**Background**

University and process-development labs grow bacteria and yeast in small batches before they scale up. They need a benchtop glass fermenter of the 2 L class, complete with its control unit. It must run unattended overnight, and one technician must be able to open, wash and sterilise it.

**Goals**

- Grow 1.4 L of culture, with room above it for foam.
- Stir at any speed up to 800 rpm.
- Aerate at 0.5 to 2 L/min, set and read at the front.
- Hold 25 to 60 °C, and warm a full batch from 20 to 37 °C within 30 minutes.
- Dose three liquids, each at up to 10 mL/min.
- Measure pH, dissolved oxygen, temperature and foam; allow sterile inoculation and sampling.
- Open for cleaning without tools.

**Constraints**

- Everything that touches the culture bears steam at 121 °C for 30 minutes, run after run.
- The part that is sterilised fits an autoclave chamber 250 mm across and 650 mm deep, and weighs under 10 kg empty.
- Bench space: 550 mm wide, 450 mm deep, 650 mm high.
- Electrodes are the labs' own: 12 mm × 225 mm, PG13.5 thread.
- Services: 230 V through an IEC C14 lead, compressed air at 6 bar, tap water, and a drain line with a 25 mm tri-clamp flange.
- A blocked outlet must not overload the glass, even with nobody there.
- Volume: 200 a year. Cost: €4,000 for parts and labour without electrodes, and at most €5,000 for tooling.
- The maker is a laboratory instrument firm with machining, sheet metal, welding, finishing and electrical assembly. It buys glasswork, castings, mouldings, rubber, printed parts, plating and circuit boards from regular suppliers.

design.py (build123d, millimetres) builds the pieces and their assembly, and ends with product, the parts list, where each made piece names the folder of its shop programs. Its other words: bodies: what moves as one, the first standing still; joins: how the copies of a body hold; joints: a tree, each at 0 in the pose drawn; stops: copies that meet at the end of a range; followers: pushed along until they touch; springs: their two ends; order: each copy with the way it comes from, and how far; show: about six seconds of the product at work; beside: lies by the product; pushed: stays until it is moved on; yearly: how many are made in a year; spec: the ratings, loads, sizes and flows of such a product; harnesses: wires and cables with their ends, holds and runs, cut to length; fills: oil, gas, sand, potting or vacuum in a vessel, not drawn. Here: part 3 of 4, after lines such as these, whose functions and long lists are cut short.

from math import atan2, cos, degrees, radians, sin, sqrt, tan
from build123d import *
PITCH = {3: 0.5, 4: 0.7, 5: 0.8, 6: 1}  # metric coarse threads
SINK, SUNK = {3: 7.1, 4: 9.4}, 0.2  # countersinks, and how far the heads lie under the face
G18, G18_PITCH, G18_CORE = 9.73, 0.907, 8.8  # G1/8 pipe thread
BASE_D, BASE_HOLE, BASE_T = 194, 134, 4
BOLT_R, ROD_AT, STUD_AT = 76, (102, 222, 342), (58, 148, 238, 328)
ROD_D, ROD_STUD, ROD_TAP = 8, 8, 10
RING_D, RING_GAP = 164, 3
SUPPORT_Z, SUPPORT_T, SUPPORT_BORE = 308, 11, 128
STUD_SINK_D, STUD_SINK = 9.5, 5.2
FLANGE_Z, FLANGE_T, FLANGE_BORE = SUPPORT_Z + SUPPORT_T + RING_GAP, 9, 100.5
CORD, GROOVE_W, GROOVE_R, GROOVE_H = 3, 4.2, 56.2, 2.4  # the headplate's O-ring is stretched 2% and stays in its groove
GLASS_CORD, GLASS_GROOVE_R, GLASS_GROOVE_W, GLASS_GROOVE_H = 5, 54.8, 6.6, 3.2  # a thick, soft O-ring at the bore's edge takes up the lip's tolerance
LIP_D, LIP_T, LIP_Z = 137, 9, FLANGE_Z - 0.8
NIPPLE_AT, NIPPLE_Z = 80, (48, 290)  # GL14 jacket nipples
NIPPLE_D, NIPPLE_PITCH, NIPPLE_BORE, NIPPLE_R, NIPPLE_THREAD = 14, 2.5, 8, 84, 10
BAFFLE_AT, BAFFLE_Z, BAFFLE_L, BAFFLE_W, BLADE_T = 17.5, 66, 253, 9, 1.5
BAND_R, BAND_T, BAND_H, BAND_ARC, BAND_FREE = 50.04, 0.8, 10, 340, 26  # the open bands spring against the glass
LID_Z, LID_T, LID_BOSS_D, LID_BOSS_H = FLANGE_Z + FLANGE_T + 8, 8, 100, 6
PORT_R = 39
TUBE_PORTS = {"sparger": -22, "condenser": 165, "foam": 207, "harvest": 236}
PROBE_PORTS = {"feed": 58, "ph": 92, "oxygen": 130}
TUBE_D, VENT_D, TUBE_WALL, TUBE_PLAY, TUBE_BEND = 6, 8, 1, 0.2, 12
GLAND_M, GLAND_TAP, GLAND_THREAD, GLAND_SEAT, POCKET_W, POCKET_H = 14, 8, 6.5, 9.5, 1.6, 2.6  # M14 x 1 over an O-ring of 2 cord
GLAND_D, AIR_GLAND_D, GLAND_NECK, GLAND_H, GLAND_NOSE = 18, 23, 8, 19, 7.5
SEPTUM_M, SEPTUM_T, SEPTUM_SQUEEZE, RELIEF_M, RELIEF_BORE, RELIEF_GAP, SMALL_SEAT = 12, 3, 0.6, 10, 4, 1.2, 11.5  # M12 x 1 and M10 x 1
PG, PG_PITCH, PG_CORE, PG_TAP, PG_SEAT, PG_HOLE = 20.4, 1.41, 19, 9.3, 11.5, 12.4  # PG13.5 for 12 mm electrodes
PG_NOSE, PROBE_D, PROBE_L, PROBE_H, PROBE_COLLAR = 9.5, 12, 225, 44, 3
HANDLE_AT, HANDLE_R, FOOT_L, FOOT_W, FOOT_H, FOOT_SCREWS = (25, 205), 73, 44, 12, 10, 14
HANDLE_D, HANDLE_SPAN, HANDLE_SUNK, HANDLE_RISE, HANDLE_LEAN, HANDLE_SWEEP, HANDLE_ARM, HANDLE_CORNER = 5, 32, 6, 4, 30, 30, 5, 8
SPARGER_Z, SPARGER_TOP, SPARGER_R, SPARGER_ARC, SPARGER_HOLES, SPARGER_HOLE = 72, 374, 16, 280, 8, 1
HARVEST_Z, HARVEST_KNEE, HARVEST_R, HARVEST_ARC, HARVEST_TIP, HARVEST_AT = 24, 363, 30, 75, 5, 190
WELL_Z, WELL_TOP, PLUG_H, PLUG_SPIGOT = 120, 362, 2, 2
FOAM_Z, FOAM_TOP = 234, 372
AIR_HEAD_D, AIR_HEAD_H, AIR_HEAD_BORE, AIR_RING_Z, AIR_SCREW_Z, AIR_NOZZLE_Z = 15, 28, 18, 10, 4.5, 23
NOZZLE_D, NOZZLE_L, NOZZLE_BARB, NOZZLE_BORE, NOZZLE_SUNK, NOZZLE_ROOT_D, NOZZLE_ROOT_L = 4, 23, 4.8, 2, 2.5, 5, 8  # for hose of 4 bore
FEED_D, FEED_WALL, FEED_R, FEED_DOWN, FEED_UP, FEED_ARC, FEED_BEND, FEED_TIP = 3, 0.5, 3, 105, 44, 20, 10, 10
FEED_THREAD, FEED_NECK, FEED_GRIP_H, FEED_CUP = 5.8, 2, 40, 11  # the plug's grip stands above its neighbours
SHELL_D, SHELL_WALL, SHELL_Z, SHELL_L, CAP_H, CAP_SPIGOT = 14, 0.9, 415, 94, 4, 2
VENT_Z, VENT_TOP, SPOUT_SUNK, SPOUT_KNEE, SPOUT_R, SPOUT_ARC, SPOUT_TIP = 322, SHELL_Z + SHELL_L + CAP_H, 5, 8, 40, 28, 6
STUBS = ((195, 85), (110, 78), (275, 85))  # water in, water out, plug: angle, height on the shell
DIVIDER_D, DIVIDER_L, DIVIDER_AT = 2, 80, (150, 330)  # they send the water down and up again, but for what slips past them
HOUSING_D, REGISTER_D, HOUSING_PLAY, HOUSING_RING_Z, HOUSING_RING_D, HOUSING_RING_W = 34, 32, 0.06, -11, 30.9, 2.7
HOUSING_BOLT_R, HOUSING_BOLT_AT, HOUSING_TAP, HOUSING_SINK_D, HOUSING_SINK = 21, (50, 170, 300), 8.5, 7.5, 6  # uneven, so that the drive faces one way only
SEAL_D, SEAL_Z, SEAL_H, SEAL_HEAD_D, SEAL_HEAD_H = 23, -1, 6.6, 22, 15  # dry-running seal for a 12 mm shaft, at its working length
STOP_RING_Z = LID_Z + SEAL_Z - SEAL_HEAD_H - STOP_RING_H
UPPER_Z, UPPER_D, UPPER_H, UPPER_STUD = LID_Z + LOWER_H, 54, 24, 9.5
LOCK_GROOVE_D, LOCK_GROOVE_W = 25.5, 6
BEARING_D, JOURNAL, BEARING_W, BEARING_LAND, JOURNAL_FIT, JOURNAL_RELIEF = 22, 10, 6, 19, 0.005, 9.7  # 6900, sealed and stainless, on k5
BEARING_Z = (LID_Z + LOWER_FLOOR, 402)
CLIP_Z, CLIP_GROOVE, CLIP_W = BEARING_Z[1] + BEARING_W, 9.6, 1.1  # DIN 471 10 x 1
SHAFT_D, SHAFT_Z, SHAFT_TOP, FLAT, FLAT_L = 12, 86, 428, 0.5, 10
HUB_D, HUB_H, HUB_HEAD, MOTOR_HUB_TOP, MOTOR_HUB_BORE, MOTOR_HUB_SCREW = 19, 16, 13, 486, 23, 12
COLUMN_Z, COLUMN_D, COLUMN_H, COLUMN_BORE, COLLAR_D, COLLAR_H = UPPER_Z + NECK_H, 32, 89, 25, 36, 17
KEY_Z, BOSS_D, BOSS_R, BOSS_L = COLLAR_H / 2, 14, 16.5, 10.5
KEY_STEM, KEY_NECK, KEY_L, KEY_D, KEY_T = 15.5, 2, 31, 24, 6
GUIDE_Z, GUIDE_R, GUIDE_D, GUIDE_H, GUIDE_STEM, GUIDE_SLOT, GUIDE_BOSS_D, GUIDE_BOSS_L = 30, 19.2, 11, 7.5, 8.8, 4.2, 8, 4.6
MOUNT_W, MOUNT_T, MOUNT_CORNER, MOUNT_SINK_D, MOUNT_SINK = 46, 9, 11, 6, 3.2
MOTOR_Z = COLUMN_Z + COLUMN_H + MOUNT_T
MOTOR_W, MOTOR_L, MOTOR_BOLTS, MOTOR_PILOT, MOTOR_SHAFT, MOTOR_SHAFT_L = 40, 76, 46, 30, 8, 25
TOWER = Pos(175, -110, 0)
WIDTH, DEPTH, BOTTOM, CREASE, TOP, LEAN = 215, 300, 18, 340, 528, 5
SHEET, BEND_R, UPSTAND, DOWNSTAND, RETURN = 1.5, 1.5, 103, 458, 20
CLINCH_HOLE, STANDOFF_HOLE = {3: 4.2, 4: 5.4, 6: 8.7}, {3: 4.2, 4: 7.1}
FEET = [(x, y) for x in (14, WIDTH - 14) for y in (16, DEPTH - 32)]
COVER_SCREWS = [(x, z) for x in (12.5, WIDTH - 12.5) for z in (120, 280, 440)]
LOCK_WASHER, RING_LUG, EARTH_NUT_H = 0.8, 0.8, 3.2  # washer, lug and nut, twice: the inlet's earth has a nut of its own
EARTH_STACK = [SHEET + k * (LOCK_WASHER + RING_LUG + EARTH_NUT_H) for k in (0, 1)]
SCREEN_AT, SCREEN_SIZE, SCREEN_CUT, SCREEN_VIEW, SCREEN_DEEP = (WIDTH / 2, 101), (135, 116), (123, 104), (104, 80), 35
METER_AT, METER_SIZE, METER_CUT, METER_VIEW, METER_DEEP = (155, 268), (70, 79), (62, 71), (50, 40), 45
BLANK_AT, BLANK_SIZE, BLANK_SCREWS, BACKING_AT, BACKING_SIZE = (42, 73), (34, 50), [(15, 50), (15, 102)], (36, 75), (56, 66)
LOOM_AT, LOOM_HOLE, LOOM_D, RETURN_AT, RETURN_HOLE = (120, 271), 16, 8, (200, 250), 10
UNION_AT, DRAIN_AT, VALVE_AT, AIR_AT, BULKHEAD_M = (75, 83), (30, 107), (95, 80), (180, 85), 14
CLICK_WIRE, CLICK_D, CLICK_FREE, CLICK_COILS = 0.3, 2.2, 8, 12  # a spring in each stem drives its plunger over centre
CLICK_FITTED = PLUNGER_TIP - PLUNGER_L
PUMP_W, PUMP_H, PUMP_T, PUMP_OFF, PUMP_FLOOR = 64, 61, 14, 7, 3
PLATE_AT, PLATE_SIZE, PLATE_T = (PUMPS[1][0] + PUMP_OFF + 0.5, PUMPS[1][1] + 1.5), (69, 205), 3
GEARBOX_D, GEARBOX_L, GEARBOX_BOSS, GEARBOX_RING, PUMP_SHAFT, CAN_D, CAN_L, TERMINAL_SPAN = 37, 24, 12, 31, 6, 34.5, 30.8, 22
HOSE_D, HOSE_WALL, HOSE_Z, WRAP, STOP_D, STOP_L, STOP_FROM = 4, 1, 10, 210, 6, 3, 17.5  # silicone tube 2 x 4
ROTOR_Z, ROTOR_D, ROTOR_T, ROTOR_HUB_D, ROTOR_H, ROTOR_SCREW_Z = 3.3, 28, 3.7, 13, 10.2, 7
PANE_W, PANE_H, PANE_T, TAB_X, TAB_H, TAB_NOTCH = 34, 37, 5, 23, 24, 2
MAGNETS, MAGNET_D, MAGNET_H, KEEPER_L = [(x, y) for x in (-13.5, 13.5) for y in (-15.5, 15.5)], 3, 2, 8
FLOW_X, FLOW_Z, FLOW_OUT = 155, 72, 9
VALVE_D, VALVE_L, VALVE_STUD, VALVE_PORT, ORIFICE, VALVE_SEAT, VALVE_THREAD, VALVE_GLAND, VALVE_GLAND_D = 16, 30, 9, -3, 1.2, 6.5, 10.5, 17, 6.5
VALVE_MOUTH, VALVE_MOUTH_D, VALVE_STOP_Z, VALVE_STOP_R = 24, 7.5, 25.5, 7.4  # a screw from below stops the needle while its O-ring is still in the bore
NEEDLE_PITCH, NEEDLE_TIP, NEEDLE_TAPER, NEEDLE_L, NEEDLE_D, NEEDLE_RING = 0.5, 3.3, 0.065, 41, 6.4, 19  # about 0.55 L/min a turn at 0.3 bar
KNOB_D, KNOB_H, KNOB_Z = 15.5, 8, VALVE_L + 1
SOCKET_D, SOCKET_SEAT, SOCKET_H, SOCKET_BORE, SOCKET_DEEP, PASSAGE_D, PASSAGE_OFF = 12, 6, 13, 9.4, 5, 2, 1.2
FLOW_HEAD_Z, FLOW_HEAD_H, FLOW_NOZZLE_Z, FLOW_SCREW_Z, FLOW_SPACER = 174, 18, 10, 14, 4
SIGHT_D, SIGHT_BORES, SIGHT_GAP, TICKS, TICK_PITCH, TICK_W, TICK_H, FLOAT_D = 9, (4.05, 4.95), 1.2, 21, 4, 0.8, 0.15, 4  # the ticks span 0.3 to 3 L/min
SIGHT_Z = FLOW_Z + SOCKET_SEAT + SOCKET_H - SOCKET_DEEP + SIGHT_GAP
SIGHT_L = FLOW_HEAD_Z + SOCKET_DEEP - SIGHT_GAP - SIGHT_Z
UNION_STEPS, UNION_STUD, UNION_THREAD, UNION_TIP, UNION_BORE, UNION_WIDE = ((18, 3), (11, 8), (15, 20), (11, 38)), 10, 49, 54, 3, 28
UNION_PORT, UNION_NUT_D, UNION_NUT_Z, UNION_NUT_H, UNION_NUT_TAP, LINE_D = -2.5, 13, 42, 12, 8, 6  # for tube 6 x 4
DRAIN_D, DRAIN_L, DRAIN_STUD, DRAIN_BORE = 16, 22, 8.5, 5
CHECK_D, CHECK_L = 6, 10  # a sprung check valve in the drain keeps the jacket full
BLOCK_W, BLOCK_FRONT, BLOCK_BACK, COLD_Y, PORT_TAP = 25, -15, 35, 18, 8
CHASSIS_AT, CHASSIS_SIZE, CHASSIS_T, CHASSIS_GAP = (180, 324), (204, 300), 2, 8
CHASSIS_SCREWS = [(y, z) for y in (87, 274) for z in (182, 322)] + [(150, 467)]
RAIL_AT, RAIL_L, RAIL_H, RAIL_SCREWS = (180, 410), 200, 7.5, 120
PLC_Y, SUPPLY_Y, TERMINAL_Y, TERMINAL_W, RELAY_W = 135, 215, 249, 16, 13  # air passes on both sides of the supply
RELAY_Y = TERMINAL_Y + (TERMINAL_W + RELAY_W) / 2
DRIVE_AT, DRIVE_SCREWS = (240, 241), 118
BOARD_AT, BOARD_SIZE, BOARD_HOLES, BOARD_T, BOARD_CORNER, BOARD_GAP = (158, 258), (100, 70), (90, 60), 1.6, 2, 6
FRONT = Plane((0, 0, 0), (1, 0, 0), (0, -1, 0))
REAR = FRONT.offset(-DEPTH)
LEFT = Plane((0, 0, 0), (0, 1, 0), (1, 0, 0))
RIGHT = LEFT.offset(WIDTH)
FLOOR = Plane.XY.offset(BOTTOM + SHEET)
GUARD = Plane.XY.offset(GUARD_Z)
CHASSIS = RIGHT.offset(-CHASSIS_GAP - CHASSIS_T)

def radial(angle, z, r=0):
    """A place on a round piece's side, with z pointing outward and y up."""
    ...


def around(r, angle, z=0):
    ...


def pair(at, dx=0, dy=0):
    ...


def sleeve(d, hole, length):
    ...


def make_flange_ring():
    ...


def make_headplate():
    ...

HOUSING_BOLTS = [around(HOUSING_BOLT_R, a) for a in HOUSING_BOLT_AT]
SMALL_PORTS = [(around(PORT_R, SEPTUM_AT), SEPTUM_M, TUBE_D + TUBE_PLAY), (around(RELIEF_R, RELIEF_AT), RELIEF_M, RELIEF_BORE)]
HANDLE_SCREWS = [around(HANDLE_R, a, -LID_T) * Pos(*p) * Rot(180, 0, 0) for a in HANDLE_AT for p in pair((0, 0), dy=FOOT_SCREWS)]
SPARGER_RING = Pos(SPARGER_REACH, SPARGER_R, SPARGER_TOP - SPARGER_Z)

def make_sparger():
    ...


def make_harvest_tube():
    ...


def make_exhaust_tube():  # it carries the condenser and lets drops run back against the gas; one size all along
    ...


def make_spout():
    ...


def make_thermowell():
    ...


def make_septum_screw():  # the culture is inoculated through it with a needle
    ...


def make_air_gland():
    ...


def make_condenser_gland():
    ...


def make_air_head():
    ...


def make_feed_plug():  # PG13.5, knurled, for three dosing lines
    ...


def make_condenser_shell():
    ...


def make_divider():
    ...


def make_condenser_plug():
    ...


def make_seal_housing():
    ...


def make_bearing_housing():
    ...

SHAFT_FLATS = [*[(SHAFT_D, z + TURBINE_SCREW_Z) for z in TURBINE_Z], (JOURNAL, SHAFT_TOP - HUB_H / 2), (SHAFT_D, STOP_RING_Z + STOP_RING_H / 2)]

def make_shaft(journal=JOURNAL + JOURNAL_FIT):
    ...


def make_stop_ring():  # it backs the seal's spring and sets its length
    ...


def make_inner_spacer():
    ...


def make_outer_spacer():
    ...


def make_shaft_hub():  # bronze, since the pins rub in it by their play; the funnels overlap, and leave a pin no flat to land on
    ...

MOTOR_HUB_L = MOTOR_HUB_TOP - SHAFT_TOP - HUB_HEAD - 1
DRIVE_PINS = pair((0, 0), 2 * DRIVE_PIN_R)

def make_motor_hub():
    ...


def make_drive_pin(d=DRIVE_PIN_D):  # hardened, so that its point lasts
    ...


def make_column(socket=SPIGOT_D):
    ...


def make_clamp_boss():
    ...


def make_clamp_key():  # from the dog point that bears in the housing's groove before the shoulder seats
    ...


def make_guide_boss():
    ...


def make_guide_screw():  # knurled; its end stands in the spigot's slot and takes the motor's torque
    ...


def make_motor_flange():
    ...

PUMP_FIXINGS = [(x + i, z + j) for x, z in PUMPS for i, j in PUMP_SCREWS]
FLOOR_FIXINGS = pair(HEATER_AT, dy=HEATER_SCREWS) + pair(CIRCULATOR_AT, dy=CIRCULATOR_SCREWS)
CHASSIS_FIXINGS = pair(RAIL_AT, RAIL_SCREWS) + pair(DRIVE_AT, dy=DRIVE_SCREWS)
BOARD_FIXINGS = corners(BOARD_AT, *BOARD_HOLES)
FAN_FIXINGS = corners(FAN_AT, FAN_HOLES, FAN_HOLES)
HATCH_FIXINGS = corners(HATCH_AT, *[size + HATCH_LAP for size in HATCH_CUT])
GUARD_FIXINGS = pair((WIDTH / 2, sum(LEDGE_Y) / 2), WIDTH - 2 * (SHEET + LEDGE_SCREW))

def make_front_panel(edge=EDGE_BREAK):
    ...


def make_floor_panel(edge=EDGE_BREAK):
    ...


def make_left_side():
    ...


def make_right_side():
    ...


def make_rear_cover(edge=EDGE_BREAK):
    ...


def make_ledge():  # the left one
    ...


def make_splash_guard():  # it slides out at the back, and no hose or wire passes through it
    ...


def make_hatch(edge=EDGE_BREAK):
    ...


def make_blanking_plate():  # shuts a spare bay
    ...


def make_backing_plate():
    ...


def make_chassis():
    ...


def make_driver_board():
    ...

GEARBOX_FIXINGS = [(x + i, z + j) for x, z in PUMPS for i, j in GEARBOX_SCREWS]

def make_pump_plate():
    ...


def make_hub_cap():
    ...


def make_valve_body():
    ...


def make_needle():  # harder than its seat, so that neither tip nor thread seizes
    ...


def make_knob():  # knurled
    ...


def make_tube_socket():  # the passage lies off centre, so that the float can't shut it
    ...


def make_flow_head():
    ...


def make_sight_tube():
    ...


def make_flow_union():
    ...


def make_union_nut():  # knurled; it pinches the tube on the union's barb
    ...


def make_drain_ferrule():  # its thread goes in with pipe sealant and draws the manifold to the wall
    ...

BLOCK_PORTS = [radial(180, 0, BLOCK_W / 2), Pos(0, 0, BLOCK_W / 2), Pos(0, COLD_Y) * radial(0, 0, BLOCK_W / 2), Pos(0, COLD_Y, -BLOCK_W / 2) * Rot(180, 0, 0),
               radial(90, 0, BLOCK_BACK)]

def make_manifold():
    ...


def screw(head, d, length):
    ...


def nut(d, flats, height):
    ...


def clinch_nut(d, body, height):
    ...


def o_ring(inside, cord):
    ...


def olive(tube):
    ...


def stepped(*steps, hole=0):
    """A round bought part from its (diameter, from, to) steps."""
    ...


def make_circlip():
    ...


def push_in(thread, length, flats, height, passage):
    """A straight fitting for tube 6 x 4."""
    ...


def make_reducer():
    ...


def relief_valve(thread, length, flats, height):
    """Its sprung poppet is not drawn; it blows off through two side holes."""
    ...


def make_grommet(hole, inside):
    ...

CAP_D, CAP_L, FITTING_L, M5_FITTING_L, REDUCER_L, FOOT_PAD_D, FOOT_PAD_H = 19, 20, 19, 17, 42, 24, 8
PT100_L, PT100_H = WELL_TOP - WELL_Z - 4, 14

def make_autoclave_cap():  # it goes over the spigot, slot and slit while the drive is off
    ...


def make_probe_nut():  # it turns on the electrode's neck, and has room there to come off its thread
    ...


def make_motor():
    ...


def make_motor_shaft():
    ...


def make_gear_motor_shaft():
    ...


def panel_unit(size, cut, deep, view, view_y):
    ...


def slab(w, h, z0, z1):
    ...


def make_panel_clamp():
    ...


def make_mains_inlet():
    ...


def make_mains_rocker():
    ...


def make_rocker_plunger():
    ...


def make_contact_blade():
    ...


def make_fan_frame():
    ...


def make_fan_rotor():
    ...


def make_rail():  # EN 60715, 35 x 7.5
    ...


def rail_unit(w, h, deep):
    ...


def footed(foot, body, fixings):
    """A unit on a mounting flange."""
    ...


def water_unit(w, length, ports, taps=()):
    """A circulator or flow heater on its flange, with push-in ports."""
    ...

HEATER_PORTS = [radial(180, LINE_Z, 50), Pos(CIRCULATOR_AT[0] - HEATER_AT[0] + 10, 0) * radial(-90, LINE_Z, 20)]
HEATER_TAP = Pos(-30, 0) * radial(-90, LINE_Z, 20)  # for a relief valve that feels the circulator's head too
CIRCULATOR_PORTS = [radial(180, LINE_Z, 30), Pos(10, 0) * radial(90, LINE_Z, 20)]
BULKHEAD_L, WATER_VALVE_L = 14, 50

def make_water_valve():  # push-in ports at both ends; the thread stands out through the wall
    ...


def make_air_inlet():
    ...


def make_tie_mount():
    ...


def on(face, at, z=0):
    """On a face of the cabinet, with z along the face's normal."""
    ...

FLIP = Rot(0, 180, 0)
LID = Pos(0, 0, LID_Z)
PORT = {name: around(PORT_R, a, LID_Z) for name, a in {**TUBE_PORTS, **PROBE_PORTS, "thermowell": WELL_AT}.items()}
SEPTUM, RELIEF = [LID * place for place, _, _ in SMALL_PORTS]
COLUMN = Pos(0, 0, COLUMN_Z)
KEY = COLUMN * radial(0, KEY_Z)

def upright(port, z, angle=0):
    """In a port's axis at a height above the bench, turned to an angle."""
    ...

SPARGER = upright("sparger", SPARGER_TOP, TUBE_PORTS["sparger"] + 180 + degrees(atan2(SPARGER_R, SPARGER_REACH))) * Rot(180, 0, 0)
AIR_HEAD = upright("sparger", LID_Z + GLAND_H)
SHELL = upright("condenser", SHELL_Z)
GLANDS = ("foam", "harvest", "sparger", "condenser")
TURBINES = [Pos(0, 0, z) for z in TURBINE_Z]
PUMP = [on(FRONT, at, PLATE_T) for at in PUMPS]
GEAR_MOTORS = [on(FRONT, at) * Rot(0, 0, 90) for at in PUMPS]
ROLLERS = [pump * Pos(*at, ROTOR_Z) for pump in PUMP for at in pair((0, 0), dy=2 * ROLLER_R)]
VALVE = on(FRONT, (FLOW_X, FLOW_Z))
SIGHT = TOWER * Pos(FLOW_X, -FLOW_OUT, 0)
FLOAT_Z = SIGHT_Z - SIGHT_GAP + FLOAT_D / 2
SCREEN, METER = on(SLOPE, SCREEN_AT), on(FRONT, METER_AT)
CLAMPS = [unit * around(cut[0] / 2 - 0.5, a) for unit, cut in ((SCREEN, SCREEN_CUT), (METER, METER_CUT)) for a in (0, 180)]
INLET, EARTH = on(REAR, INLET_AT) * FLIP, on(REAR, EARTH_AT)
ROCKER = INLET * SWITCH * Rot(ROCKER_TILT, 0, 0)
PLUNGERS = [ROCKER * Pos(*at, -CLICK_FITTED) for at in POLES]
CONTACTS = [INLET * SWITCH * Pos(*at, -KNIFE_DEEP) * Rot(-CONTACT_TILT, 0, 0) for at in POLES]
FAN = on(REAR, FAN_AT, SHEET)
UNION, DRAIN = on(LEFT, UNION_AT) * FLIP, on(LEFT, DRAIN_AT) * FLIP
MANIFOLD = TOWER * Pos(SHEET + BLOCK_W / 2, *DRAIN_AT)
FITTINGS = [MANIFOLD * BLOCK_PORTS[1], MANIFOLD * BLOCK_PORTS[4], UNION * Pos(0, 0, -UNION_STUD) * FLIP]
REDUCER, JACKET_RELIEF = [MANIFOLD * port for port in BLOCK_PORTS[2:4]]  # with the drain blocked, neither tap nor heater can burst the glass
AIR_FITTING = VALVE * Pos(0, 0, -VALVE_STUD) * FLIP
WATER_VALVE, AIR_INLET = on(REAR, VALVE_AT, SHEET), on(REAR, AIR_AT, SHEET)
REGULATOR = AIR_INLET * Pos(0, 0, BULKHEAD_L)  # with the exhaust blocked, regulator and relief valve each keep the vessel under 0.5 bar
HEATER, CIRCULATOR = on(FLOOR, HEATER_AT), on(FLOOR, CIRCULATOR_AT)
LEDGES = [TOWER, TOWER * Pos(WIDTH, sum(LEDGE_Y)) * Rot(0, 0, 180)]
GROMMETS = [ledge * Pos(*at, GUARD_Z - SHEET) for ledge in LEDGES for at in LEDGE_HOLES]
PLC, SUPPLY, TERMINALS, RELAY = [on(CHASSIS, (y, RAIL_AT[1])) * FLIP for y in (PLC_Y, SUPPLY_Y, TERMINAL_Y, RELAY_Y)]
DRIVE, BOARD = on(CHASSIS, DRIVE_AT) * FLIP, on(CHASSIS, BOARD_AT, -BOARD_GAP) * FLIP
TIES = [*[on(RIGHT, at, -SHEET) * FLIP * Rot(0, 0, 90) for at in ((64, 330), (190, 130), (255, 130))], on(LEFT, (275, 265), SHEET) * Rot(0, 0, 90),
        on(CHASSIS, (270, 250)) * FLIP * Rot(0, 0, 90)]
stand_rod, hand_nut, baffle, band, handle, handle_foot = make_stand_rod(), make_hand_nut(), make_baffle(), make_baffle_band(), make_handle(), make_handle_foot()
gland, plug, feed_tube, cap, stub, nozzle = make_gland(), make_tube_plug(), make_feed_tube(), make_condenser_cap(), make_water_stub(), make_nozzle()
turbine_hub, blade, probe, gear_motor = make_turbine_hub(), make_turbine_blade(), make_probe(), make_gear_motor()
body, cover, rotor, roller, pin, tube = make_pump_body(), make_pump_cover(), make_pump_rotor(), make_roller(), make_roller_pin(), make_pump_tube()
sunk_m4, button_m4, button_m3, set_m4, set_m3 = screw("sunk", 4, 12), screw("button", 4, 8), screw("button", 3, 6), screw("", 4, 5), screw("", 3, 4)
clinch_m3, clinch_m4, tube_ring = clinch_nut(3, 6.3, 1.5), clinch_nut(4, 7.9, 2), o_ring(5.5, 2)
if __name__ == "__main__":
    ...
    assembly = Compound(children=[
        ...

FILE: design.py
        *[around(0, BAFFLE_AT + 45 + (360 - BAND_ARC) / 2, z) * band for z in (BAFFLE_Z, BAFFLE_Z + BAFFLE_L - BAND_H)],  # Baffle band
        *[around(BOLT_R, a, FLANGE_Z - RING_GAP) * sleeve(8, 5.3, RING_GAP) for a in STUD_AT],  # Ring spacer
        Pos(0, 0, (LIP_Z + FLANGE_Z + GLASS_GROOVE_H) / 2) * o_ring(2 * GLASS_GROOVE_R - GLASS_GROOVE_W, GLASS_CORD),  # Glass O-ring-1
        LID * Pos(0, 0, GROOVE_H / 2 - LID_T) * o_ring(2 * GROOVE_R - GROOVE_W - 0.2, CORD),  # Headplate O-ring-1
        Pos(0, 0, FLANGE_Z) * make_flange_ring(),  # Flange ring-1
        *[around(BOLT_R, a, SUPPORT_Z + STUD_SINK) * FLIP * screw("cap", 5, 45) for a in STUD_AT],  # Flange bolt
        *[around(BOLT_R, a, LID_Z) * hand_nut for a in STUD_AT],  # Hand nut
        LID * make_headplate(),  # Headplate-1
        *[around(HANDLE_R, a, LID_Z) * Rot(0, 0, 90) * handle_foot for a in HANDLE_AT],  # Handle foot
        *[around(HANDLE_R, a, LID_Z + FOOT_H - HANDLE_SUNK) * Pos(0, -HANDLE_SPAN / 2) * handle for a in HANDLE_AT],  # Handle
        *[LID * place * Pos(0, 0, -SUNK) * screw("sunk", 4, 16) for place in HANDLE_SCREWS],  # Handle screw
        *[PORT[name] * Pos(0, 0, -GLAND_SEAT - POCKET_H / 2) * tube_ring for name in GLANDS[:3]],  # Tube O-ring
        AIR_HEAD * Pos(0, 0, AIR_RING_Z) * tube_ring,  # Tube O-ring-4
        PORT["condenser"] * Pos(0, 0, -GLAND_SEAT - POCKET_H / 2) * o_ring(7.5, 2),  # Condenser O-ring-1
        *[PORT[name] * Pos(0, 0, -GLAND_SEAT) * olive(TUBE_D) for name in GLANDS[:3]],  # Olive
        PORT["condenser"] * Pos(0, 0, -GLAND_SEAT) * olive(VENT_D),  # Condenser olive-1
        *[PORT[name] * gland for name in GLANDS[:2]],  # Gland
        PORT["sparger"] * make_air_gland(),  # Air gland-1
        PORT["condenser"] * make_condenser_gland(),  # Condenser gland-1
        SEPTUM * stepped((SEPTUM_M - 1.1, -SMALL_SEAT, SEPTUM_T - SMALL_SEAT)),  # Septum-1
        SEPTUM * make_septum_screw(),  # Septum screw-1
        RELIEF * Pos(0, 0, RELIEF_GAP / 2 - SMALL_SEAT) * o_ring(5.5, 1.5),  # Relief O-ring-1
        RELIEF * relief_valve(RELIEF_M, SMALL_SEAT - RELIEF_GAP, 10, GLAND_H),  # Vessel relief valve-1
        AIR_HEAD * radial(0, AIR_SCREW_Z, TUBE_D / 2 + 4) * set_m3,  # Air head set screw-1
        SPARGER * make_sparger(),  # Sparger-1
        SPARGER * SPARGER_RING * around(SPARGER_R, SPARGER_ARC - 90) * Rot(90, 0, 0) * plug,  # Tube plug-1
        AIR_HEAD * make_air_head(),  # Air head-1
        AIR_HEAD * radial(0, AIR_NOZZLE_Z, AIR_HEAD_D / 2 - NOZZLE_SUNK) * nozzle,  # Nozzle-1
        upright("harvest", HARVEST_Z, HARVEST_AT) * make_harvest_tube(),  # Harvest tube-1
        upright("thermowell", WELL_Z) * make_thermowell(),  # Thermowell-1
        upright("thermowell", WELL_Z) * plug,  # Tube plug-2
        upright("thermowell", WELL_TOP) * stepped((3, -PT100_L, 0), (8, 0, PT100_H)),  # Temperature sensor-1
        upright("foam", FOAM_Z) * stepped((3, 0, 15), (TUBE_D, 15, FOAM_TOP - FOAM_Z)),  # Foam probe-1
        *[PORT[name] * Pos(0, 0, -(PG_SEAT + PG_NOSE) / 2) * o_ring(PROBE_D, 2.5) for name in PROBE_PORTS],  # Port O-ring
        PORT["feed"] * make_feed_plug(),  # Feed plug-1
        *[PORT["feed"] * around(FEED_R, 120 * k, -FEED_DOWN) * feed_tube for k in range(3)],  # Feed tube
        PORT["ph"] * Pos(0, 0, -PG_NOSE) * probe,  # pH probe-1
        PORT["oxygen"] * Pos(0, 0, -PG_NOSE) * probe,  # Oxygen probe-1
        PORT["ph"] * Pos(0, 0, -PG_NOSE) * make_probe_nut(),  # pH probe nut-1
        PORT["oxygen"] * Pos(0, 0, -PG_NOSE) * make_probe_nut(),  # Oxygen probe nut-1
        upright("condenser", VENT_Z) * make_exhaust_tube(),  # Exhaust tube-1
        upright("condenser", VENT_TOP - SPOUT_SUNK, 180) * make_spout(),  # Spout-1
        SHELL * make_condenser_shell(),  # Condenser shell-1
        *[SHELL * place * cap for place in (FLIP, Pos(0, 0, SHELL_L))],  # Condenser cap
        *[SHELL * around((VENT_D + DIVIDER_D) / 2, a, SHELL_L - CAP_SPIGOT - DIVIDER_L) * make_divider() for a in DIVIDER_AT],  # Divider
        *[SHELL * radial(*at, SHELL_D / 2) * stub for at in STUBS[:2]],  # Water stub
        SHELL * radial(*STUBS[2], SHELL_D / 2) * make_condenser_plug(),  # Condenser plug-1
        LID * Pos(0, 0, HOUSING_RING_Z) * o_ring((HOUSING_RING_D + HOUSING_D) / 2 - 2, 2),  # Housing O-ring-1
        LID * make_seal_housing(),  # Seal housing-1
        LID * Pos(0, 0, SEAL_Z) * sleeve(SEAL_D + 0.09, SHAFT_D + 0.8, SEAL_H),  # Seal seat-1
        LID * Pos(0, 0, SEAL_Z) * stepped((17, -3, 0), (SEAL_HEAD_D, -SEAL_HEAD_H, -3), hole=SHAFT_D - 0.4),  # Seal head-1
        Pos(0, 0, STOP_RING_Z) * make_stop_ring(),  # Stop ring-1
        Pos(0, 0, UPPER_Z) * make_bearing_housing(),  # Bearing housing-1
        *[Pos(0, 0, UPPER_Z + UPPER_H - HOUSING_SINK) * place * screw("cap", 4, 45) for place in HOUSING_BOLTS],  # Housing screw
        make_shaft(),  # Shaft-1
        *[Pos(0, 0, z) * sleeve(13.8, JOURNAL, BEARING_W) for z in BEARING_Z],  # Bearing inner ring
        *[Pos(0, 0, z) * sleeve(BEARING_D, 13.9, BEARING_W) for z in BEARING_Z],  # Bearing outer ring
        Pos(0, 0, BEARING_Z[0] + BEARING_W) * make_inner_spacer(),  # Inner spacer-1
        Pos(0, 0, BEARING_Z[0] + BEARING_W) * make_outer_spacer(),  # Outer spacer-1
        Pos(0, 0, CLIP_Z) * make_circlip(),  # Circlip-1
        *[place * turbine_hub for place in TURBINES],  # Turbine hub
        *[place * around(0, 30 + 60 * k, BLADE_T / 2) * Rot(90, 0, 0) * Pos(0, 0, -BLADE_T / 2) * blade for place in TURBINES for k in range(6)],  # Turbine blade
        *[radial(0, z, d / 2 - FLAT + 5) * set_m4 for d, z in SHAFT_FLATS],  # Hub set screw
        radial(0, MOTOR_HUB_TOP - MOTOR_HUB_SCREW, MOTOR_SHAFT / 2 - FLAT + 5) * set_m4,  # Hub set screw-5
        Pos(0, 0, SHAFT_TOP) * make_shaft_hub(),  # Shaft hub-1
        Pos(0, 0, MOTOR_HUB_TOP - MOTOR_HUB_L) * make_motor_hub(),  # Motor hub-1
        *[Pos(*at, MOTOR_HUB_TOP - MOTOR_HUB_L) * make_drive_pin() for at in DRIVE_PINS],  # Drive pin
        COLUMN * make_column(),  # Column-1
        KEY * Pos(0, 0, BOSS_R) * make_clamp_boss(),  # Clamp boss-1
        KEY * Pos(0, 0, LOCK_GROOVE_D / 2) * make_clamp_key(),  # Clamp key-1
        COLUMN * radial(0, GUIDE_Z, GUIDE_R - GUIDE_BOSS_L) * make_guide_boss(),  # Guide boss-1
        COLUMN * radial(0, GUIDE_Z, GUIDE_R) * make_guide_screw(),  # Guide screw-1

        COLUMN * Pos(0, 0, COLUMN_H) * make_motor_flange(),  # Motor flange-1
        Pos(0, 0, MOTOR_Z) * make_motor(),  # Servo motor-1
        Pos(0, 0, MOTOR_Z) * make_motor_shaft(),  # Servo shaft-1
        *[around(MOTOR_BOLTS / 2, 45 + 90 * k, MOTOR_Z - MOUNT_T + MOUNT_SINK) * FLIP * screw("cap", 3, 12) for k in range(4)],  # Motor screw
        TOWER * Pos(WIDTH - 15, DEPTH + 20) * make_autoclave_cap(),  # Autoclave cap-1
        TOWER * make_floor_panel(),  # Floor panel-1
        TOWER * make_left_side(),  # Left side-1
        TOWER * make_right_side(),  # Right side-1
        TOWER * make_front_panel(),  # Front panel-1
        on(REAR, (0, 0)) * make_rear_cover(),  # Rear cover-1
        on(LEFT, (0, 0), -SHEET) * make_hatch(),  # Hatch-1
        *[on(LEFT, at, SHEET) * clinch_m4 for at in HATCH_FIXINGS],  # Hatch nut
        *[on(LEFT, at, -SHEET) * FLIP * button_m4 for at in HATCH_FIXINGS],  # Hatch screw
        *[place * make_ledge() for place in LEDGES],  # Ledge
        on(GUARD, (0, 0)) * make_splash_guard(),  # Splash guard-1
        *[on(GUARD, at, -SHEET) * FLIP * clinch_m4 for at in GUARD_FIXINGS],  # Guard nut
        *[on(GUARD, at, SHEET) * button_m4 for at in GUARD_FIXINGS],  # Guard screw
        *[on(FLOOR, at) * clinch_nut(6, 11, 4) for at in FEET],  # Foot nut
        *[TOWER * Pos(*at) * stepped((FOOT_PAD_D, 0, 5), (FOOT_PAD_D - 6, 5, FOOT_PAD_H)) for at in FEET],  # Foot pad
        *[TOWER * Pos(*at) * stepped((10, FOOT_PAD_H, BOTTOM), (6, BOTTOM, BOTTOM + 12)) for at in FEET],  # Foot stem
        *[on(REAR, at, 2 * SHEET) * clinch_m4 for at in COVER_SCREWS],  # Cover nut
        *[on(REAR, at) * FLIP * button_m4 for at in COVER_SCREWS],  # Cover screw
        on(FRONT, (0, 0), -SHEET) * make_blanking_plate(),  # Blanking plate-1
        on(FRONT, (0, 0), -2 * SHEET) * make_backing_plate(),  # Backing plate-1
        *[on(FRONT, at, -2 * SHEET) * FLIP * clinch_m3 for at in BLANK_SCREWS],  # Backing nut
        *[on(FRONT, at) * button_m3 for at in BLANK_SCREWS],  # Backing screw
        *[on(FRONT, at, -SHEET) * FLIP * clinch_m3 for at in PUMP_FIXINGS],  # Pump nut
        on(FRONT, (0, 0)) * make_pump_plate(),  # Pump plate-1
        *[place * gear_motor for place in GEAR_MOTORS],  # Gear motor
        *[place * make_gear_motor_shaft() for place in GEAR_MOTORS],  # Gear motor shaft
        *[on(FRONT, at, PLATE_T - SUNK) * screw("sunk", 3, 5) for at in GEARBOX_FIXINGS],  # Gearbox screw
        *[place * body for place in PUMP],  # Pump body
        *[on(FRONT, at, PLATE_T + PUMP_T) * screw("button", 3, 20) for at in PUMP_FIXINGS],  # Pump screw
        *[place * Pos(*at, PUMP_T - KEEPER_L) * stepped((MAGNET_D, 0, KEEPER_L)) for place in PUMP for at in MAGNETS],  # Keeper pin
        *[place * Pos(0, 0, ROTOR_Z) * rotor for place in PUMP],  # Pump rotor
        *[place * radial(180, ROTOR_Z + ROTOR_SCREW_Z, PUMP_SHAFT / 2 - FLAT + 4) * set_m3 for place in PUMP],  # Rotor set screw
        *[place * pin for place in ROLLERS],  # Roller pin
        *[place * Pos(0, 0, ROTOR_T + 0.2) * roller for place in ROLLERS],  # Roller
        *[place * Pos(0, 0, HOSE_Z) * tube for place in PUMP],  # Pump tube
        *[place * Pos(0, 0, PUMP_T) * cover for place in PUMP],  # Pump cover
        *[place * Pos(0, 0, PUMP_T + PANE_T) * make_hub_cap() for place in PUMP],  # Hub cap
        *[place * Pos(*at, PUMP_T) * stepped((MAGNET_D, 0, MAGNET_H)) for place in PUMP for at in MAGNETS],  # Magnet
        VALVE * make_valve_body(),  # Valve body-1
        VALVE * Pos(0, 0, -SHEET) * FLIP * nut(10, 14, 5),  # Valve nut-1
        AIR_FITTING * push_in(5, 4, 11, M5_FITTING_L, 2),  # Air fitting-1
        VALVE * make_needle(),  # Needle-1
        VALVE * Pos(0, 0, NEEDLE_RING) * o_ring(4, 1.5),  # Needle O-ring-1
        VALVE * radial(-90, VALVE_STOP_Z, VALVE_STOP_R) * screw("button", 3, 5),  # Needle stop screw-1
        VALVE * Pos(0, 0, KNOB_Z) * make_knob(),  # Knob-1
        VALVE * radial(-90, KNOB_Z + KNOB_H / 2, NEEDLE_D / 2 + 4) * set_m3,  # Knob set screw-1
        SIGHT * Pos(0, 0, FLOW_Z + SOCKET_SEAT) * make_tube_socket(),  # Tube socket-1
        *[SIGHT * Pos(0, 0, z) * o_ring(5.5, 1.5) for z in (SIGHT_Z - SIGHT_GAP / 2, SIGHT_Z + SIGHT_L + SIGHT_GAP / 2)],  # Sight O-ring
        SIGHT * Pos(0, 0, SIGHT_Z) * make_sight_tube(),  # Sight tube-1
        SIGHT * Pos(0, 0, FLOAT_Z) * Sphere(FLOAT_D / 2),  # Float-1
        SIGHT * Pos(0, 0, FLOW_HEAD_Z) * make_flow_head(),  # Flow head-1
        SIGHT * radial(0, FLOW_HEAD_Z + FLOW_NOZZLE_Z, SOCKET_D / 2 - NOZZLE_SUNK) * nozzle,  # Nozzle-2
        on(FRONT, (FLOW_X, FLOW_HEAD_Z + FLOW_SCREW_Z)) * sleeve(6, 3.2, FLOW_SPACER),  # Head spacer-1
        on(FRONT, (FLOW_X, FLOW_HEAD_Z + FLOW_SCREW_Z), -SHEET) * FLIP * screw("button", 3, 10),  # Head screw-1
        SCREEN * panel_unit(SCREEN_SIZE, SCREEN_CUT, SCREEN_DEEP, SCREEN_VIEW, 0),  # Touch panel-1
        SCREEN * slab(*SCREEN_VIEW, 4, 5),  # Touch screen-1
        METER * panel_unit(METER_SIZE, METER_CUT, METER_DEEP, (METER_VIEW[0] + 2, METER_VIEW[1] + 15), -1),  # Transmitter-1
        METER * Pos(0, 5.5) * slab(*METER_VIEW, 4, 5),  # Transmitter display-1
        *[METER * Pos(10 * k, -21.5) * slab(9, 11, 4, 5.5) for k in range(-2, 3)],  # Transmitter key
        *[place * make_panel_clamp() for place in CLAMPS],  # Panel clamp
        UNION * make_flow_union(),  # Flow union-1
        UNION * Pos(0, 0, UNION_NUT_Z) * make_union_nut(),  # Union nut-1
        *[place * FLIP * nut(BULKHEAD_M, 19, 4) for place in (UNION * Pos(0, 0, -SHEET), on(REAR, VALVE_AT), on(REAR, AIR_AT))],  # Bulkhead nut
        DRAIN * make_drain_ferrule(),  # Drain ferrule-1
        DRAIN * Pos(0, 0, -DRAIN_STUD) * sleeve(CHECK_D + 0.06, 3.5, CHECK_L),  # Check valve-1
        MANIFOLD * make_manifold(),  # Manifold-1
        *[place * push_in(G18, 6, 13, FITTING_L, 4.5) for place in FITTINGS],  # Water fitting
        REDUCER * make_reducer(),  # Pressure reducer-1
        *[place * relief_valve(G18, 7, 13, 24) for place in (JACKET_RELIEF, HEATER * HEATER_TAP)],  # Jacket relief valve
        WATER_VALVE * make_water_valve(),  # Water valve-1
        AIR_INLET * make_air_inlet(),  # Air inlet-1
        REGULATOR * make_reducer(),  # Air regulator-1
        HEATER * water_unit(40, 100, HEATER_PORTS, [HEATER_TAP]),  # Flow heater-1
        CIRCULATOR * water_unit(40, 60, CIRCULATOR_PORTS),  # Circulator-1
        *[on(FLOOR, at, -SHEET) * FLIP * clinch_m4 for at in FLOOR_FIXINGS],  # Floor nut
        *[on(FLOOR, at, 3) * button_m4 for at in FLOOR_FIXINGS],  # Floor screw
        on(LEFT, LOOM_AT) * make_grommet(LOOM_HOLE, LOOM_D),  # Loom bush-1
        *[place * make_grommet(RETURN_HOLE, LINE_D) for place in (on(LEFT, RETURN_AT), *GROMMETS)],  # Hose grommet
        INLET * make_mains_inlet(),  # Mains inlet-1
        ROCKER * make_mains_rocker(),  # Mains rocker-1
        *[place * sleeve(CLICK_D, CLICK_D - 2 * CLICK_WIRE, CLICK_FITTED) for place in PLUNGERS],  # Rocker spring
        *[place * make_rocker_plunger() for place in PLUNGERS],  # Rocker plunger
        *[place * make_contact_blade() for place in CONTACTS],  # Contact blade
        EARTH * stepped((4, 0, 12)),  # Earth stud-1
        *[EARTH * Pos(0, 0, z) * sleeve(8, 4.3, LOCK_WASHER) for z in EARTH_STACK],  # Earth washer
        *[EARTH * Pos(0, 0, z + LOCK_WASHER + RING_LUG) * nut(4, 7, EARTH_NUT_H) for z in EARTH_STACK],  # Earth nut
        *[on(RIGHT, at) * FLIP * sleeve(STANDOFF_HOLE[4], 4, CHASSIS_GAP) for at in CHASSIS_SCREWS],  # Chassis standoff
        on(CHASSIS, (0, 0)) * make_chassis(),  # Chassis-1
        *[on(CHASSIS, at) * FLIP * button_m4 for at in CHASSIS_SCREWS],  # Chassis screw
        *[on(CHASSIS, at, CHASSIS_T) * clinch_m4 for at in CHASSIS_FIXINGS],  # Chassis nut
        *[on(CHASSIS, at, -z) * FLIP * button_m4 for at, z in zip(CHASSIS_FIXINGS, (1, 1, 3, 3))],  # Unit screw
        on(CHASSIS, RAIL_AT) * FLIP * make_rail(),  # Rail-1
        PLC * rail_unit(90, 100, 70),  # PLC-1
        SUPPLY * rail_unit(40, 125, 113),  # Power supply-1
        TERMINALS * rail_unit(TERMINAL_W, 48, 42),  # Terminal block-1
        *[on(CHASSIS, (y, RAIL_AT[1])) * FLIP * rail_unit(6, 45, 28) for y in (PLC_Y - 48, RELAY_Y + RELAY_W / 2 + 3)],  # End stop
        DRIVE * footed((34, DRIVE_SCREWS + 12), (34, DRIVE_SCREWS - 12, 76), pair((0, 0), dy=DRIVE_SCREWS)),  # Servo drive-1
        RELAY * rail_unit(RELAY_W, 80, 60),  # Heater relay-1
        *[on(CHASSIS, at, CHASSIS_T) * FLIP * sleeve(STANDOFF_HOLE[3], 3, CHASSIS_T + BOARD_GAP) for at in BOARD_FIXINGS],  # Board standoff
        BOARD * make_driver_board(),  # Driver board-1
        *[on(CHASSIS, at, -BOARD_GAP - BOARD_T) * FLIP * button_m3 for at in BOARD_FIXINGS],  # Board screw
        FAN * make_fan_frame(),  # Fan-1
        FAN * make_fan_rotor(),  # Fan rotor-1
        *[on(REAR, at) * FLIP * stepped((4.8, -9.5, 0), (9.1, 0, 3.5)) for at in FAN_FIXINGS],  # Fan screw
        *[place * make_tie_mount() for place in TIES],  # Tie mount
    ])


# The product

def spot(place, x=0, y=0, z=0):
    return [round(v, 3) for v in (place * Pos(x, y, z)).position]


def way(place, x=0, y=0, z=1):
    return [round(v, 4) for v in (place * Pos(x, y, z)).position - place.position]


def many(name, last, first=1):
    return [f"{name}-{k}" for k in range(first, last + 1)]


def thread(male, d, pitch, z0, z1, place=Location()):
    return {"male": male, "d": d, "pitch": pitch, "from": spot(place, z=z0), "to": spot(place, z=z1)}


THREADS = {
    "Stand rod": [thread(True, 5, PITCH[5], SUPPORT_Z - BASE_T + ROD_STUD, SUPPORT_Z - BASE_T + 1.6)],
    "Support ring": [thread(False, 5, PITCH[5], 0, SUPPORT_T, around(BOLT_R, a)) for a in ROD_AT],
    "Vessel": [thread(True, NIPPLE_D, NIPPLE_PITCH, NIPPLE_R - NIPPLE_THREAD, NIPPLE_R, radial(NIPPLE_AT, z)) for z in NIPPLE_Z],
    "Headplate": [*[thread(False, 4, PITCH[4], 0, -HOUSING_TAP, place) for place in HOUSING_BOLTS], *[thread(False, d, 1, 0, -GLAND_TAP, place) for place, d, _ in SMALL_PORTS],
                  *[thread(False, GLAND_M, 1, 0, -GLAND_TAP, around(PORT_R, a)) for a in TUBE_PORTS.values()],
                  *[thread(False, PG, PG_PITCH, 0, -PG_TAP, around(PORT_R, a)) for a in PROBE_PORTS.values()]],
    **{name: [thread(True, GLAND_M, 1, -GLAND_THREAD, 1)] for name in ("Gland", "Air gland", "Condenser gland")},
    "Septum screw": [thread(True, SEPTUM_M, 1, -GLAND_THREAD, 1)],
    "Feed plug": [thread(True, PG, PG_PITCH, -FEED_THREAD, FEED_NECK)],
    "Guide boss": [thread(False, 4, PITCH[4], 0, GUIDE_BOSS_L)],
    "Guide screw": [thread(True, 4, PITCH[4], -GUIDE_STEM, -1.5)],
    "Clamp boss": [thread(False, 6, PITCH[6], 0, BOSS_L)],
    "Clamp key": [thread(True, 6, PITCH[6], 3, KEY_STEM - 2)],
    "Valve body": [thread(True, 10, 0.75, -VALVE_STUD, -1.5), thread(False, 6, NEEDLE_PITCH, VALVE_GLAND, VALVE_THREAD)],
    "Needle": [thread(True, 6, NEEDLE_PITCH, VALVE_THREAD + 0.5, VALVE_GLAND - 1.2)],
    "Flow union": [thread(True, 10, 1, UNION_THREAD, UNION_STEPS[-1][1] + 2), thread(True, BULKHEAD_M, 0.75, -UNION_STUD, -1.5)],
    "Union nut": [thread(False, 10, 1, 0, UNION_NUT_TAP)],
    "Drain ferrule": [thread(True, G18, G18_PITCH, -DRAIN_STUD, -2 * G18_PITCH)],
    "Manifold": [thread(False, G18, G18_PITCH, 0, -PORT_TAP, port) for port in BLOCK_PORTS],
}
WET, DRY, BRIGHT, BRUSHED = "stainless steel 316L", "stainless steel 304", "polished stainless steel", "brushed stainless steel"
MADE = {
    (DRY, BRIGHT): "Base ring, Stand rod, Support ring, Hand nut, Handle, Handle foot, Motor hub, Column, Clamp boss, Clamp key, Guide boss, Guide screw, "
                   "Motor flange, Inner spacer, Outer spacer, Pump plate, Hub cap, Roller pin, Manifold",
    (WET, BRIGHT): "Flange ring, Baffle, Baffle band, Headplate, Gland, Air gland, Condenser gland, Sparger, Tube plug, Air head, Nozzle, Harvest tube, Thermowell, Feed plug, "
                   "Feed tube, Exhaust tube, Spout, Condenser shell, Condenser cap, Divider, Water stub, Condenser plug, Seal housing, Bearing housing, Shaft, "
                   "Stop ring, Septum screw, Turbine hub, Turbine blade, Valve body, Tube socket, Flow head, Flow union, Union nut, Drain ferrule",
    (DRY, BRUSHED): "Floor panel, Left side, Right side, Front panel, Rear cover, Blanking plate, Backing plate, Hatch, Ledge, Splash guard",
    ("borosilicate glass 3.3", "clear"): "Vessel, Sight tube",
    ("stainless steel 17-4PH", BRIGHT): "Needle, Drive pin",
    ("phosphor bronze", "bronze"): "Shaft hub",
    ("rubber EPDM", "black rubber"): "Cushion",
    ("acetal (POM)", "#14161f plastic"): "Pump body, Roller",
    ("PC", "clear"): "Pump cover",
    ("aluminium 6061-T6", "#14161f anodised"): "Pump rotor, Knob",
    ("aluminium 5052-H32", "aluminium"): "Chassis",
    ("FR4", "green"): "Driver board",
}
STANDARD = {  # on motors, pumps and coupling the screws go in with thread locker; the gearboxes take 3 mm of screw at most
    "ISO10642 M4x12": "Base screw", "ISO10642 M4x16": "Handle screw", "ISO10642 M3x5": "Gearbox screw",
    "ISO4762 M3x12": "Motor screw", "ISO4762 M4x45": "Housing screw", "ISO7380 M4x8": "Cover screw, Hatch screw, Guard screw, Floor screw, Chassis screw, Unit screw",
    "ISO7380 M3x5": "Needle stop screw", "ISO7380 M3x6": "Backing screw, Board screw",
    "ISO7380 M3x10": "Head screw", "ISO7380 M3x20": "Pump screw", "ISO4026 M4x5": "Hub set screw", "ISO4026 M3x4": "Air head set screw, Rotor set screw, Knob set screw",
    "TAPPING 4.8x9.5": "Fan screw", "ISO4032 M4": "Earth nut", "MAGNET 3x2": "Magnet",
    "CLINCH M3": "Backing nut, Pump nut", "CLINCH M4": "Cover nut, Hatch nut, Guard nut, Floor nut, Chassis nut", "CLINCH M6": "Foot nut", "STUD M4x12": "Earth stud",
    "STANDOFF M4x8": "Chassis standoff", "STANDOFF M3x8": "Board standoff", "BEARING 6900": "Bearing inner ring, Bearing outer ring",
}
O_RINGS = {"Glass O-ring": "103x5", "Headplate O-ring": "106x3", "Housing O-ring": "30x2", "Port O-ring": "12x2.5", "Tube O-ring": "5.5x2", "Condenser O-ring": "7.5x2",
           "Relief O-ring": "5.5x1.5", "Sight O-ring": "5.5x1.5", "Needle O-ring": "4x1.5"}


def unit(name, material, finish, grams, *threads, **more):
    return {"bought": name, "material": material, "finish": finish, "grams": grams, **({"threads": list(threads)} if threads else {}), **more}


SERVO = "brushless servo motor 40 flange, 24 V 60 W, 0.2 N m, 3000 rpm, one cable, tapped flange"
GEARED = "gear motor 37 mm, 24 V, 60 rpm, 0.5 N m"
SEAL = "dry-running mechanical shaft seal 12 mm, dry-grade carbon on ceramic, EPDM bellows, with its spring, autoclavable"
TOUCH = "touch panel 5 inch, cut-out 123 x 104, 24 V 4 W"
TRANSMITTER = "panel transmitter for pH, oxygen, Pt100 and foam, 24 V 3 W"
MAINS = ("IEC appliance inlet with switch and fuse, C14, 10 A, snap-in, 1.5 mm, linked; "
         f"its springs: wire {CLICK_WIRE}, outer {CLICK_D}, free length {CLICK_FREE}, {CLICK_COILS} active coils, 1 N/mm")
PH, OXYGEN = [f"autoclavable {kind} electrode 12 x 225 with PG13.5 swivel nut" for kind in ("pH", "oxygen")]
BLOWER, FOOT = "axial fan 80 x 80 x 25, 24 V 2 W, 64 m3/h, with a 2-pin header", "machine foot M6 x 12, base 24, 40 kg"
PROBE_THREAD, BULKHEAD_THREAD = thread(True, PG, PG_PITCH, PROBE_COLLAR, PG_NOSE + 2), thread(True, BULKHEAD_M, 0.75, 0, -12)
UNITS = {
    "Nipple cap": unit("GL14 screw cap with seal and elbow quick-coupling plug; the lower one valved, the upper one open as the jacket's vent in the autoclave",
                       "PPS-GF40", "black plastic", 7, thread(False, NIPPLE_D, NIPPLE_PITCH, 1 - NIPPLE_THREAD, 0)),
    "Jacket coupler": unit("self-sealing quick coupler with thumb latch, for 6 mm tube", "PSU", "black plastic", 5),
    "Olive": unit("compression olive for 6 mm tube", "PEEK", "beige plastic", 0.3),
    "Condenser olive": unit("compression olive for 8 mm tube", "PEEK", "beige plastic", 0.4),
    "Septum": unit("autoclavable septum 11 x 3", "silicone", "white rubber", 0.3),
    "Vessel relief valve": unit("autoclavable pressure relief valve, opens at 0.4 bar, passes 30 L/min of air at 0.45 bar, M10 x 1", WET, BRIGHT, 15, thread(True, RELIEF_M, 1, 0, -GLAND_THREAD)),
    "Autoclave cap": unit("push-on cap for a 27 mm spigot, autoclavable", "silicone", "black rubber", 8),
    "Flange bolt": unit("socket head cap screw M5 x 45, fully threaded, A2", DRY, BRIGHT, 8.5, thread(True, 5, PITCH[5], 0, -45)),
    "Keeper pin": unit("grooved pin 3 x 8, ISO 8740, magnetic stainless", "stainless steel 420", "steel", 0.4),
    "Valve nut": unit("panel nut M10 x 0.75", "brass", "nickel", 4, thread(False, 10, 0.75, 0, 5)),
    "Earth washer": unit("toothed lock washer M4, 4.3 x 8", DRY, "steel", 0.2),
    "Ring spacer": unit("spacer sleeve 5.3 x 8 x 3, stainless", DRY, BRIGHT, 0.7),
    "Temperature sensor": unit("four-wire Pt100 sensor 3 x 238 with M8 socket", WET, BRIGHT, 20),
    "Foam probe": unit("conductive foam probe 6 x 138, PTFE sheath, 4 mm socket", WET, BRIGHT, 14),
    "pH probe": unit(PH, "borosilicate glass 3.3", "clear", 60),
    "pH probe nut": unit(PH, WET, BRIGHT, 33, PROBE_THREAD),
    "Oxygen probe": unit(OXYGEN, WET, BRIGHT, 120),
    "Oxygen probe nut": unit(OXYGEN, WET, BRIGHT, 33, PROBE_THREAD),
    "Seal seat": unit(SEAL, "alumina", "white ceramic", 8),
    "Seal head": unit(SEAL, "rubber EPDM", "black rubber", 7),
    "Circlip": unit("shaft circlip DIN 471 10 x 1, groove 9.6 x 1.1", "stainless spring steel 301", "steel", 0.4),
    "Servo motor": unit(SERVO, "aluminium and steel", "#141a2c paint", 420, *[thread(False, 3, PITCH[3], 0, 7, around(MOTOR_BOLTS / 2, 45 + 90 * k)) for k in range(4)]),
    "Servo shaft": unit(SERVO, "steel C45", "steel", 29),
    "Foot pad": unit(FOOT, "rubber", "black rubber", 5),
    "Foot stem": unit(FOOT, DRY, BRIGHT, 9, thread(True, 6, PITCH[6], BOTTOM, BOTTOM + 12)),
    "Gear motor": unit(GEARED, "steel", "zinc steel", 158, *[thread(False, 3, PITCH[3], 0, -3, Pos(0, -PUMP_OFF) * around(GEARBOX_RING / 2, 30 + 60 * k)) for k in range(6)]),
    "Gear motor shaft": unit(GEARED, "steel", "steel", 7),
    "Pump tube": unit("two-stop silicone pump tube 2 x 4", "silicone", "dark grey rubber", 1.2, tube=HOSE_D, flexible=True),
    "Air fitting": unit("push-in fitting M5, 6 mm tube, straight, with seal", "brass", "nickel", 7, thread(True, 5, PITCH[5], 0, -4)),
    "Water fitting": unit("push-in fitting G1/8, 6 mm tube, straight, with seal", "brass", "nickel", 14, thread(True, G18, G18_PITCH, 0, -6)),
    "Pressure reducer": unit("in-line water pressure reducer, preset to 0.3 bar, G1/8 with seal, 6 mm push-in", "brass", "nickel", 75, thread(True, G18, G18_PITCH, 0, -6)),
    "Jacket relief valve": unit("pressure and vacuum relief valve for water, opens at 0.4 and -0.1 bar, G1/8 with seal", "brass", "nickel", 28, thread(True, G18, G18_PITCH, 0, -GLAND_THREAD)),
    "Check valve": unit("press-in check valve 6 x 10 with ribbed shell, opens at 0.1 bar", WET, BRIGHT, 1.5),
    "Air regulator": unit("in-line air pressure regulator, up to 10 bar in, preset to 0.3 bar, relieving, G1/8 with seal, 6 mm push-in", "brass", "nickel", 75, thread(True, G18, G18_PITCH, 0, -6)),
    "Float": unit("black glass ball 4 mm", "glass", "black glass", 0.08),
    "Head spacer": unit("spacer sleeve 3.2 x 6 x 4, stainless", DRY, BRIGHT, 0.6),
    "Touch panel": unit(TOUCH, "PC-ABS V0", "#17181c plastic", 340),
    "Touch screen": unit(TOUCH, "glass", "#dfe4fa plastic", 21),
    "Transmitter": unit(TRANSMITTER, "PC-ABS V0", "#10162b plastic", 180),
    "Transmitter display": unit(TRANSMITTER, "glass", "#c6e060 plastic", 5),
    "Transmitter key": unit(TRANSMITTER, "PC", "#252a8c plastic", 0.2),
    "Panel clamp": unit("panel mounting clip with jack screw", "PA6-GF30", "black plastic", 3),
    "Bulkhead nut": unit("panel nut M14 x 0.75", "brass", "nickel", 5, thread(False, BULKHEAD_M, 0.75, 0, 4)),
    "Water valve": unit("solenoid water valve 2/2, shut at rest, 24 V 5 W, bulkhead, 6 mm push-in", "brass", "nickel", 160, BULKHEAD_THREAD),
    "Air inlet": unit("bulkhead connector, 6 mm push-in to G1/8 female", "brass", "nickel", 28, BULKHEAD_THREAD, thread(False, G18, G18_PITCH, BULKHEAD_L, BULKHEAD_L - PORT_TAP)),
    "Flow heater": unit("flow heater 230 V 300 W with thermostat and thermal fuse, insulated, potted leads, 6 mm push-in, G1/8 port at its outlet", DRY, "steel", 380,
                        thread(False, G18, G18_PITCH, 0, -PORT_TAP, HEATER_TAP)),
    "Circulator": unit("brushless circulating pump 24 V 8 W, 6 mm push-in", "PPS-GF40", "black plastic", 190),
    "Loom bush": unit("split strain relief grommet for a 16 mm hole, 1.5 mm panel", "rubber", "black rubber", 2),
    "Hose grommet": unit("rubber grommet for a 10 mm hole, 10 x 6, 1.5 mm panel", "rubber", "black rubber", 0.8),
    "Mains inlet": unit(MAINS, "PA6", "black plastic", 27),
    "Mains rocker": unit(MAINS, "PC", "red plastic", 1.5),
    "Rocker spring": unit(MAINS, "spring steel", "steel", 0.05),
    "Rocker plunger": unit(MAINS, "PA6", "white plastic", 0.03),
    "Contact blade": unit(MAINS, "brass C260", "silver", 0.37),
    "Rail": unit("top-hat rail 35 x 7.5 x 200", "steel", "zinc steel", 67),
    "PLC": unit("PLC CPU with two bus ports and RS485, 6 transistor outputs, 90 wide, 24 V 8 W", "PC V0", "light grey plastic", 360),
    "Power supply": unit("rail power supply 24 V 5 A 120 W", "PA6-GF30 V0", "light grey plastic", 430),
    "Terminal block": unit("rail terminal block L, N, PE, 2.5 mm2 24 A", "PA6-GF30 V0", "light grey plastic", 24),
    "End stop": unit("snap-on end stop for 35 mm rail", "PA6", "light grey plastic", 8),
    "Servo drive": unit("servo amplifier 24 V 5 A with bus port, 34 x 130 x 76", "aluminium", "dark grey paint", 320),
    "Heater relay": unit("rail solid state relay 6 A, 24 to 280 V AC, control 4 to 32 V DC, finger-safe terminals", "PA6-GF30 V0", "light grey plastic", 70),
    "Fan": unit(BLOWER, "PBT-GF30", "black plastic", 44),
    "Fan rotor": unit(BLOWER, "PBT-GF30", "dark grey plastic", 30),
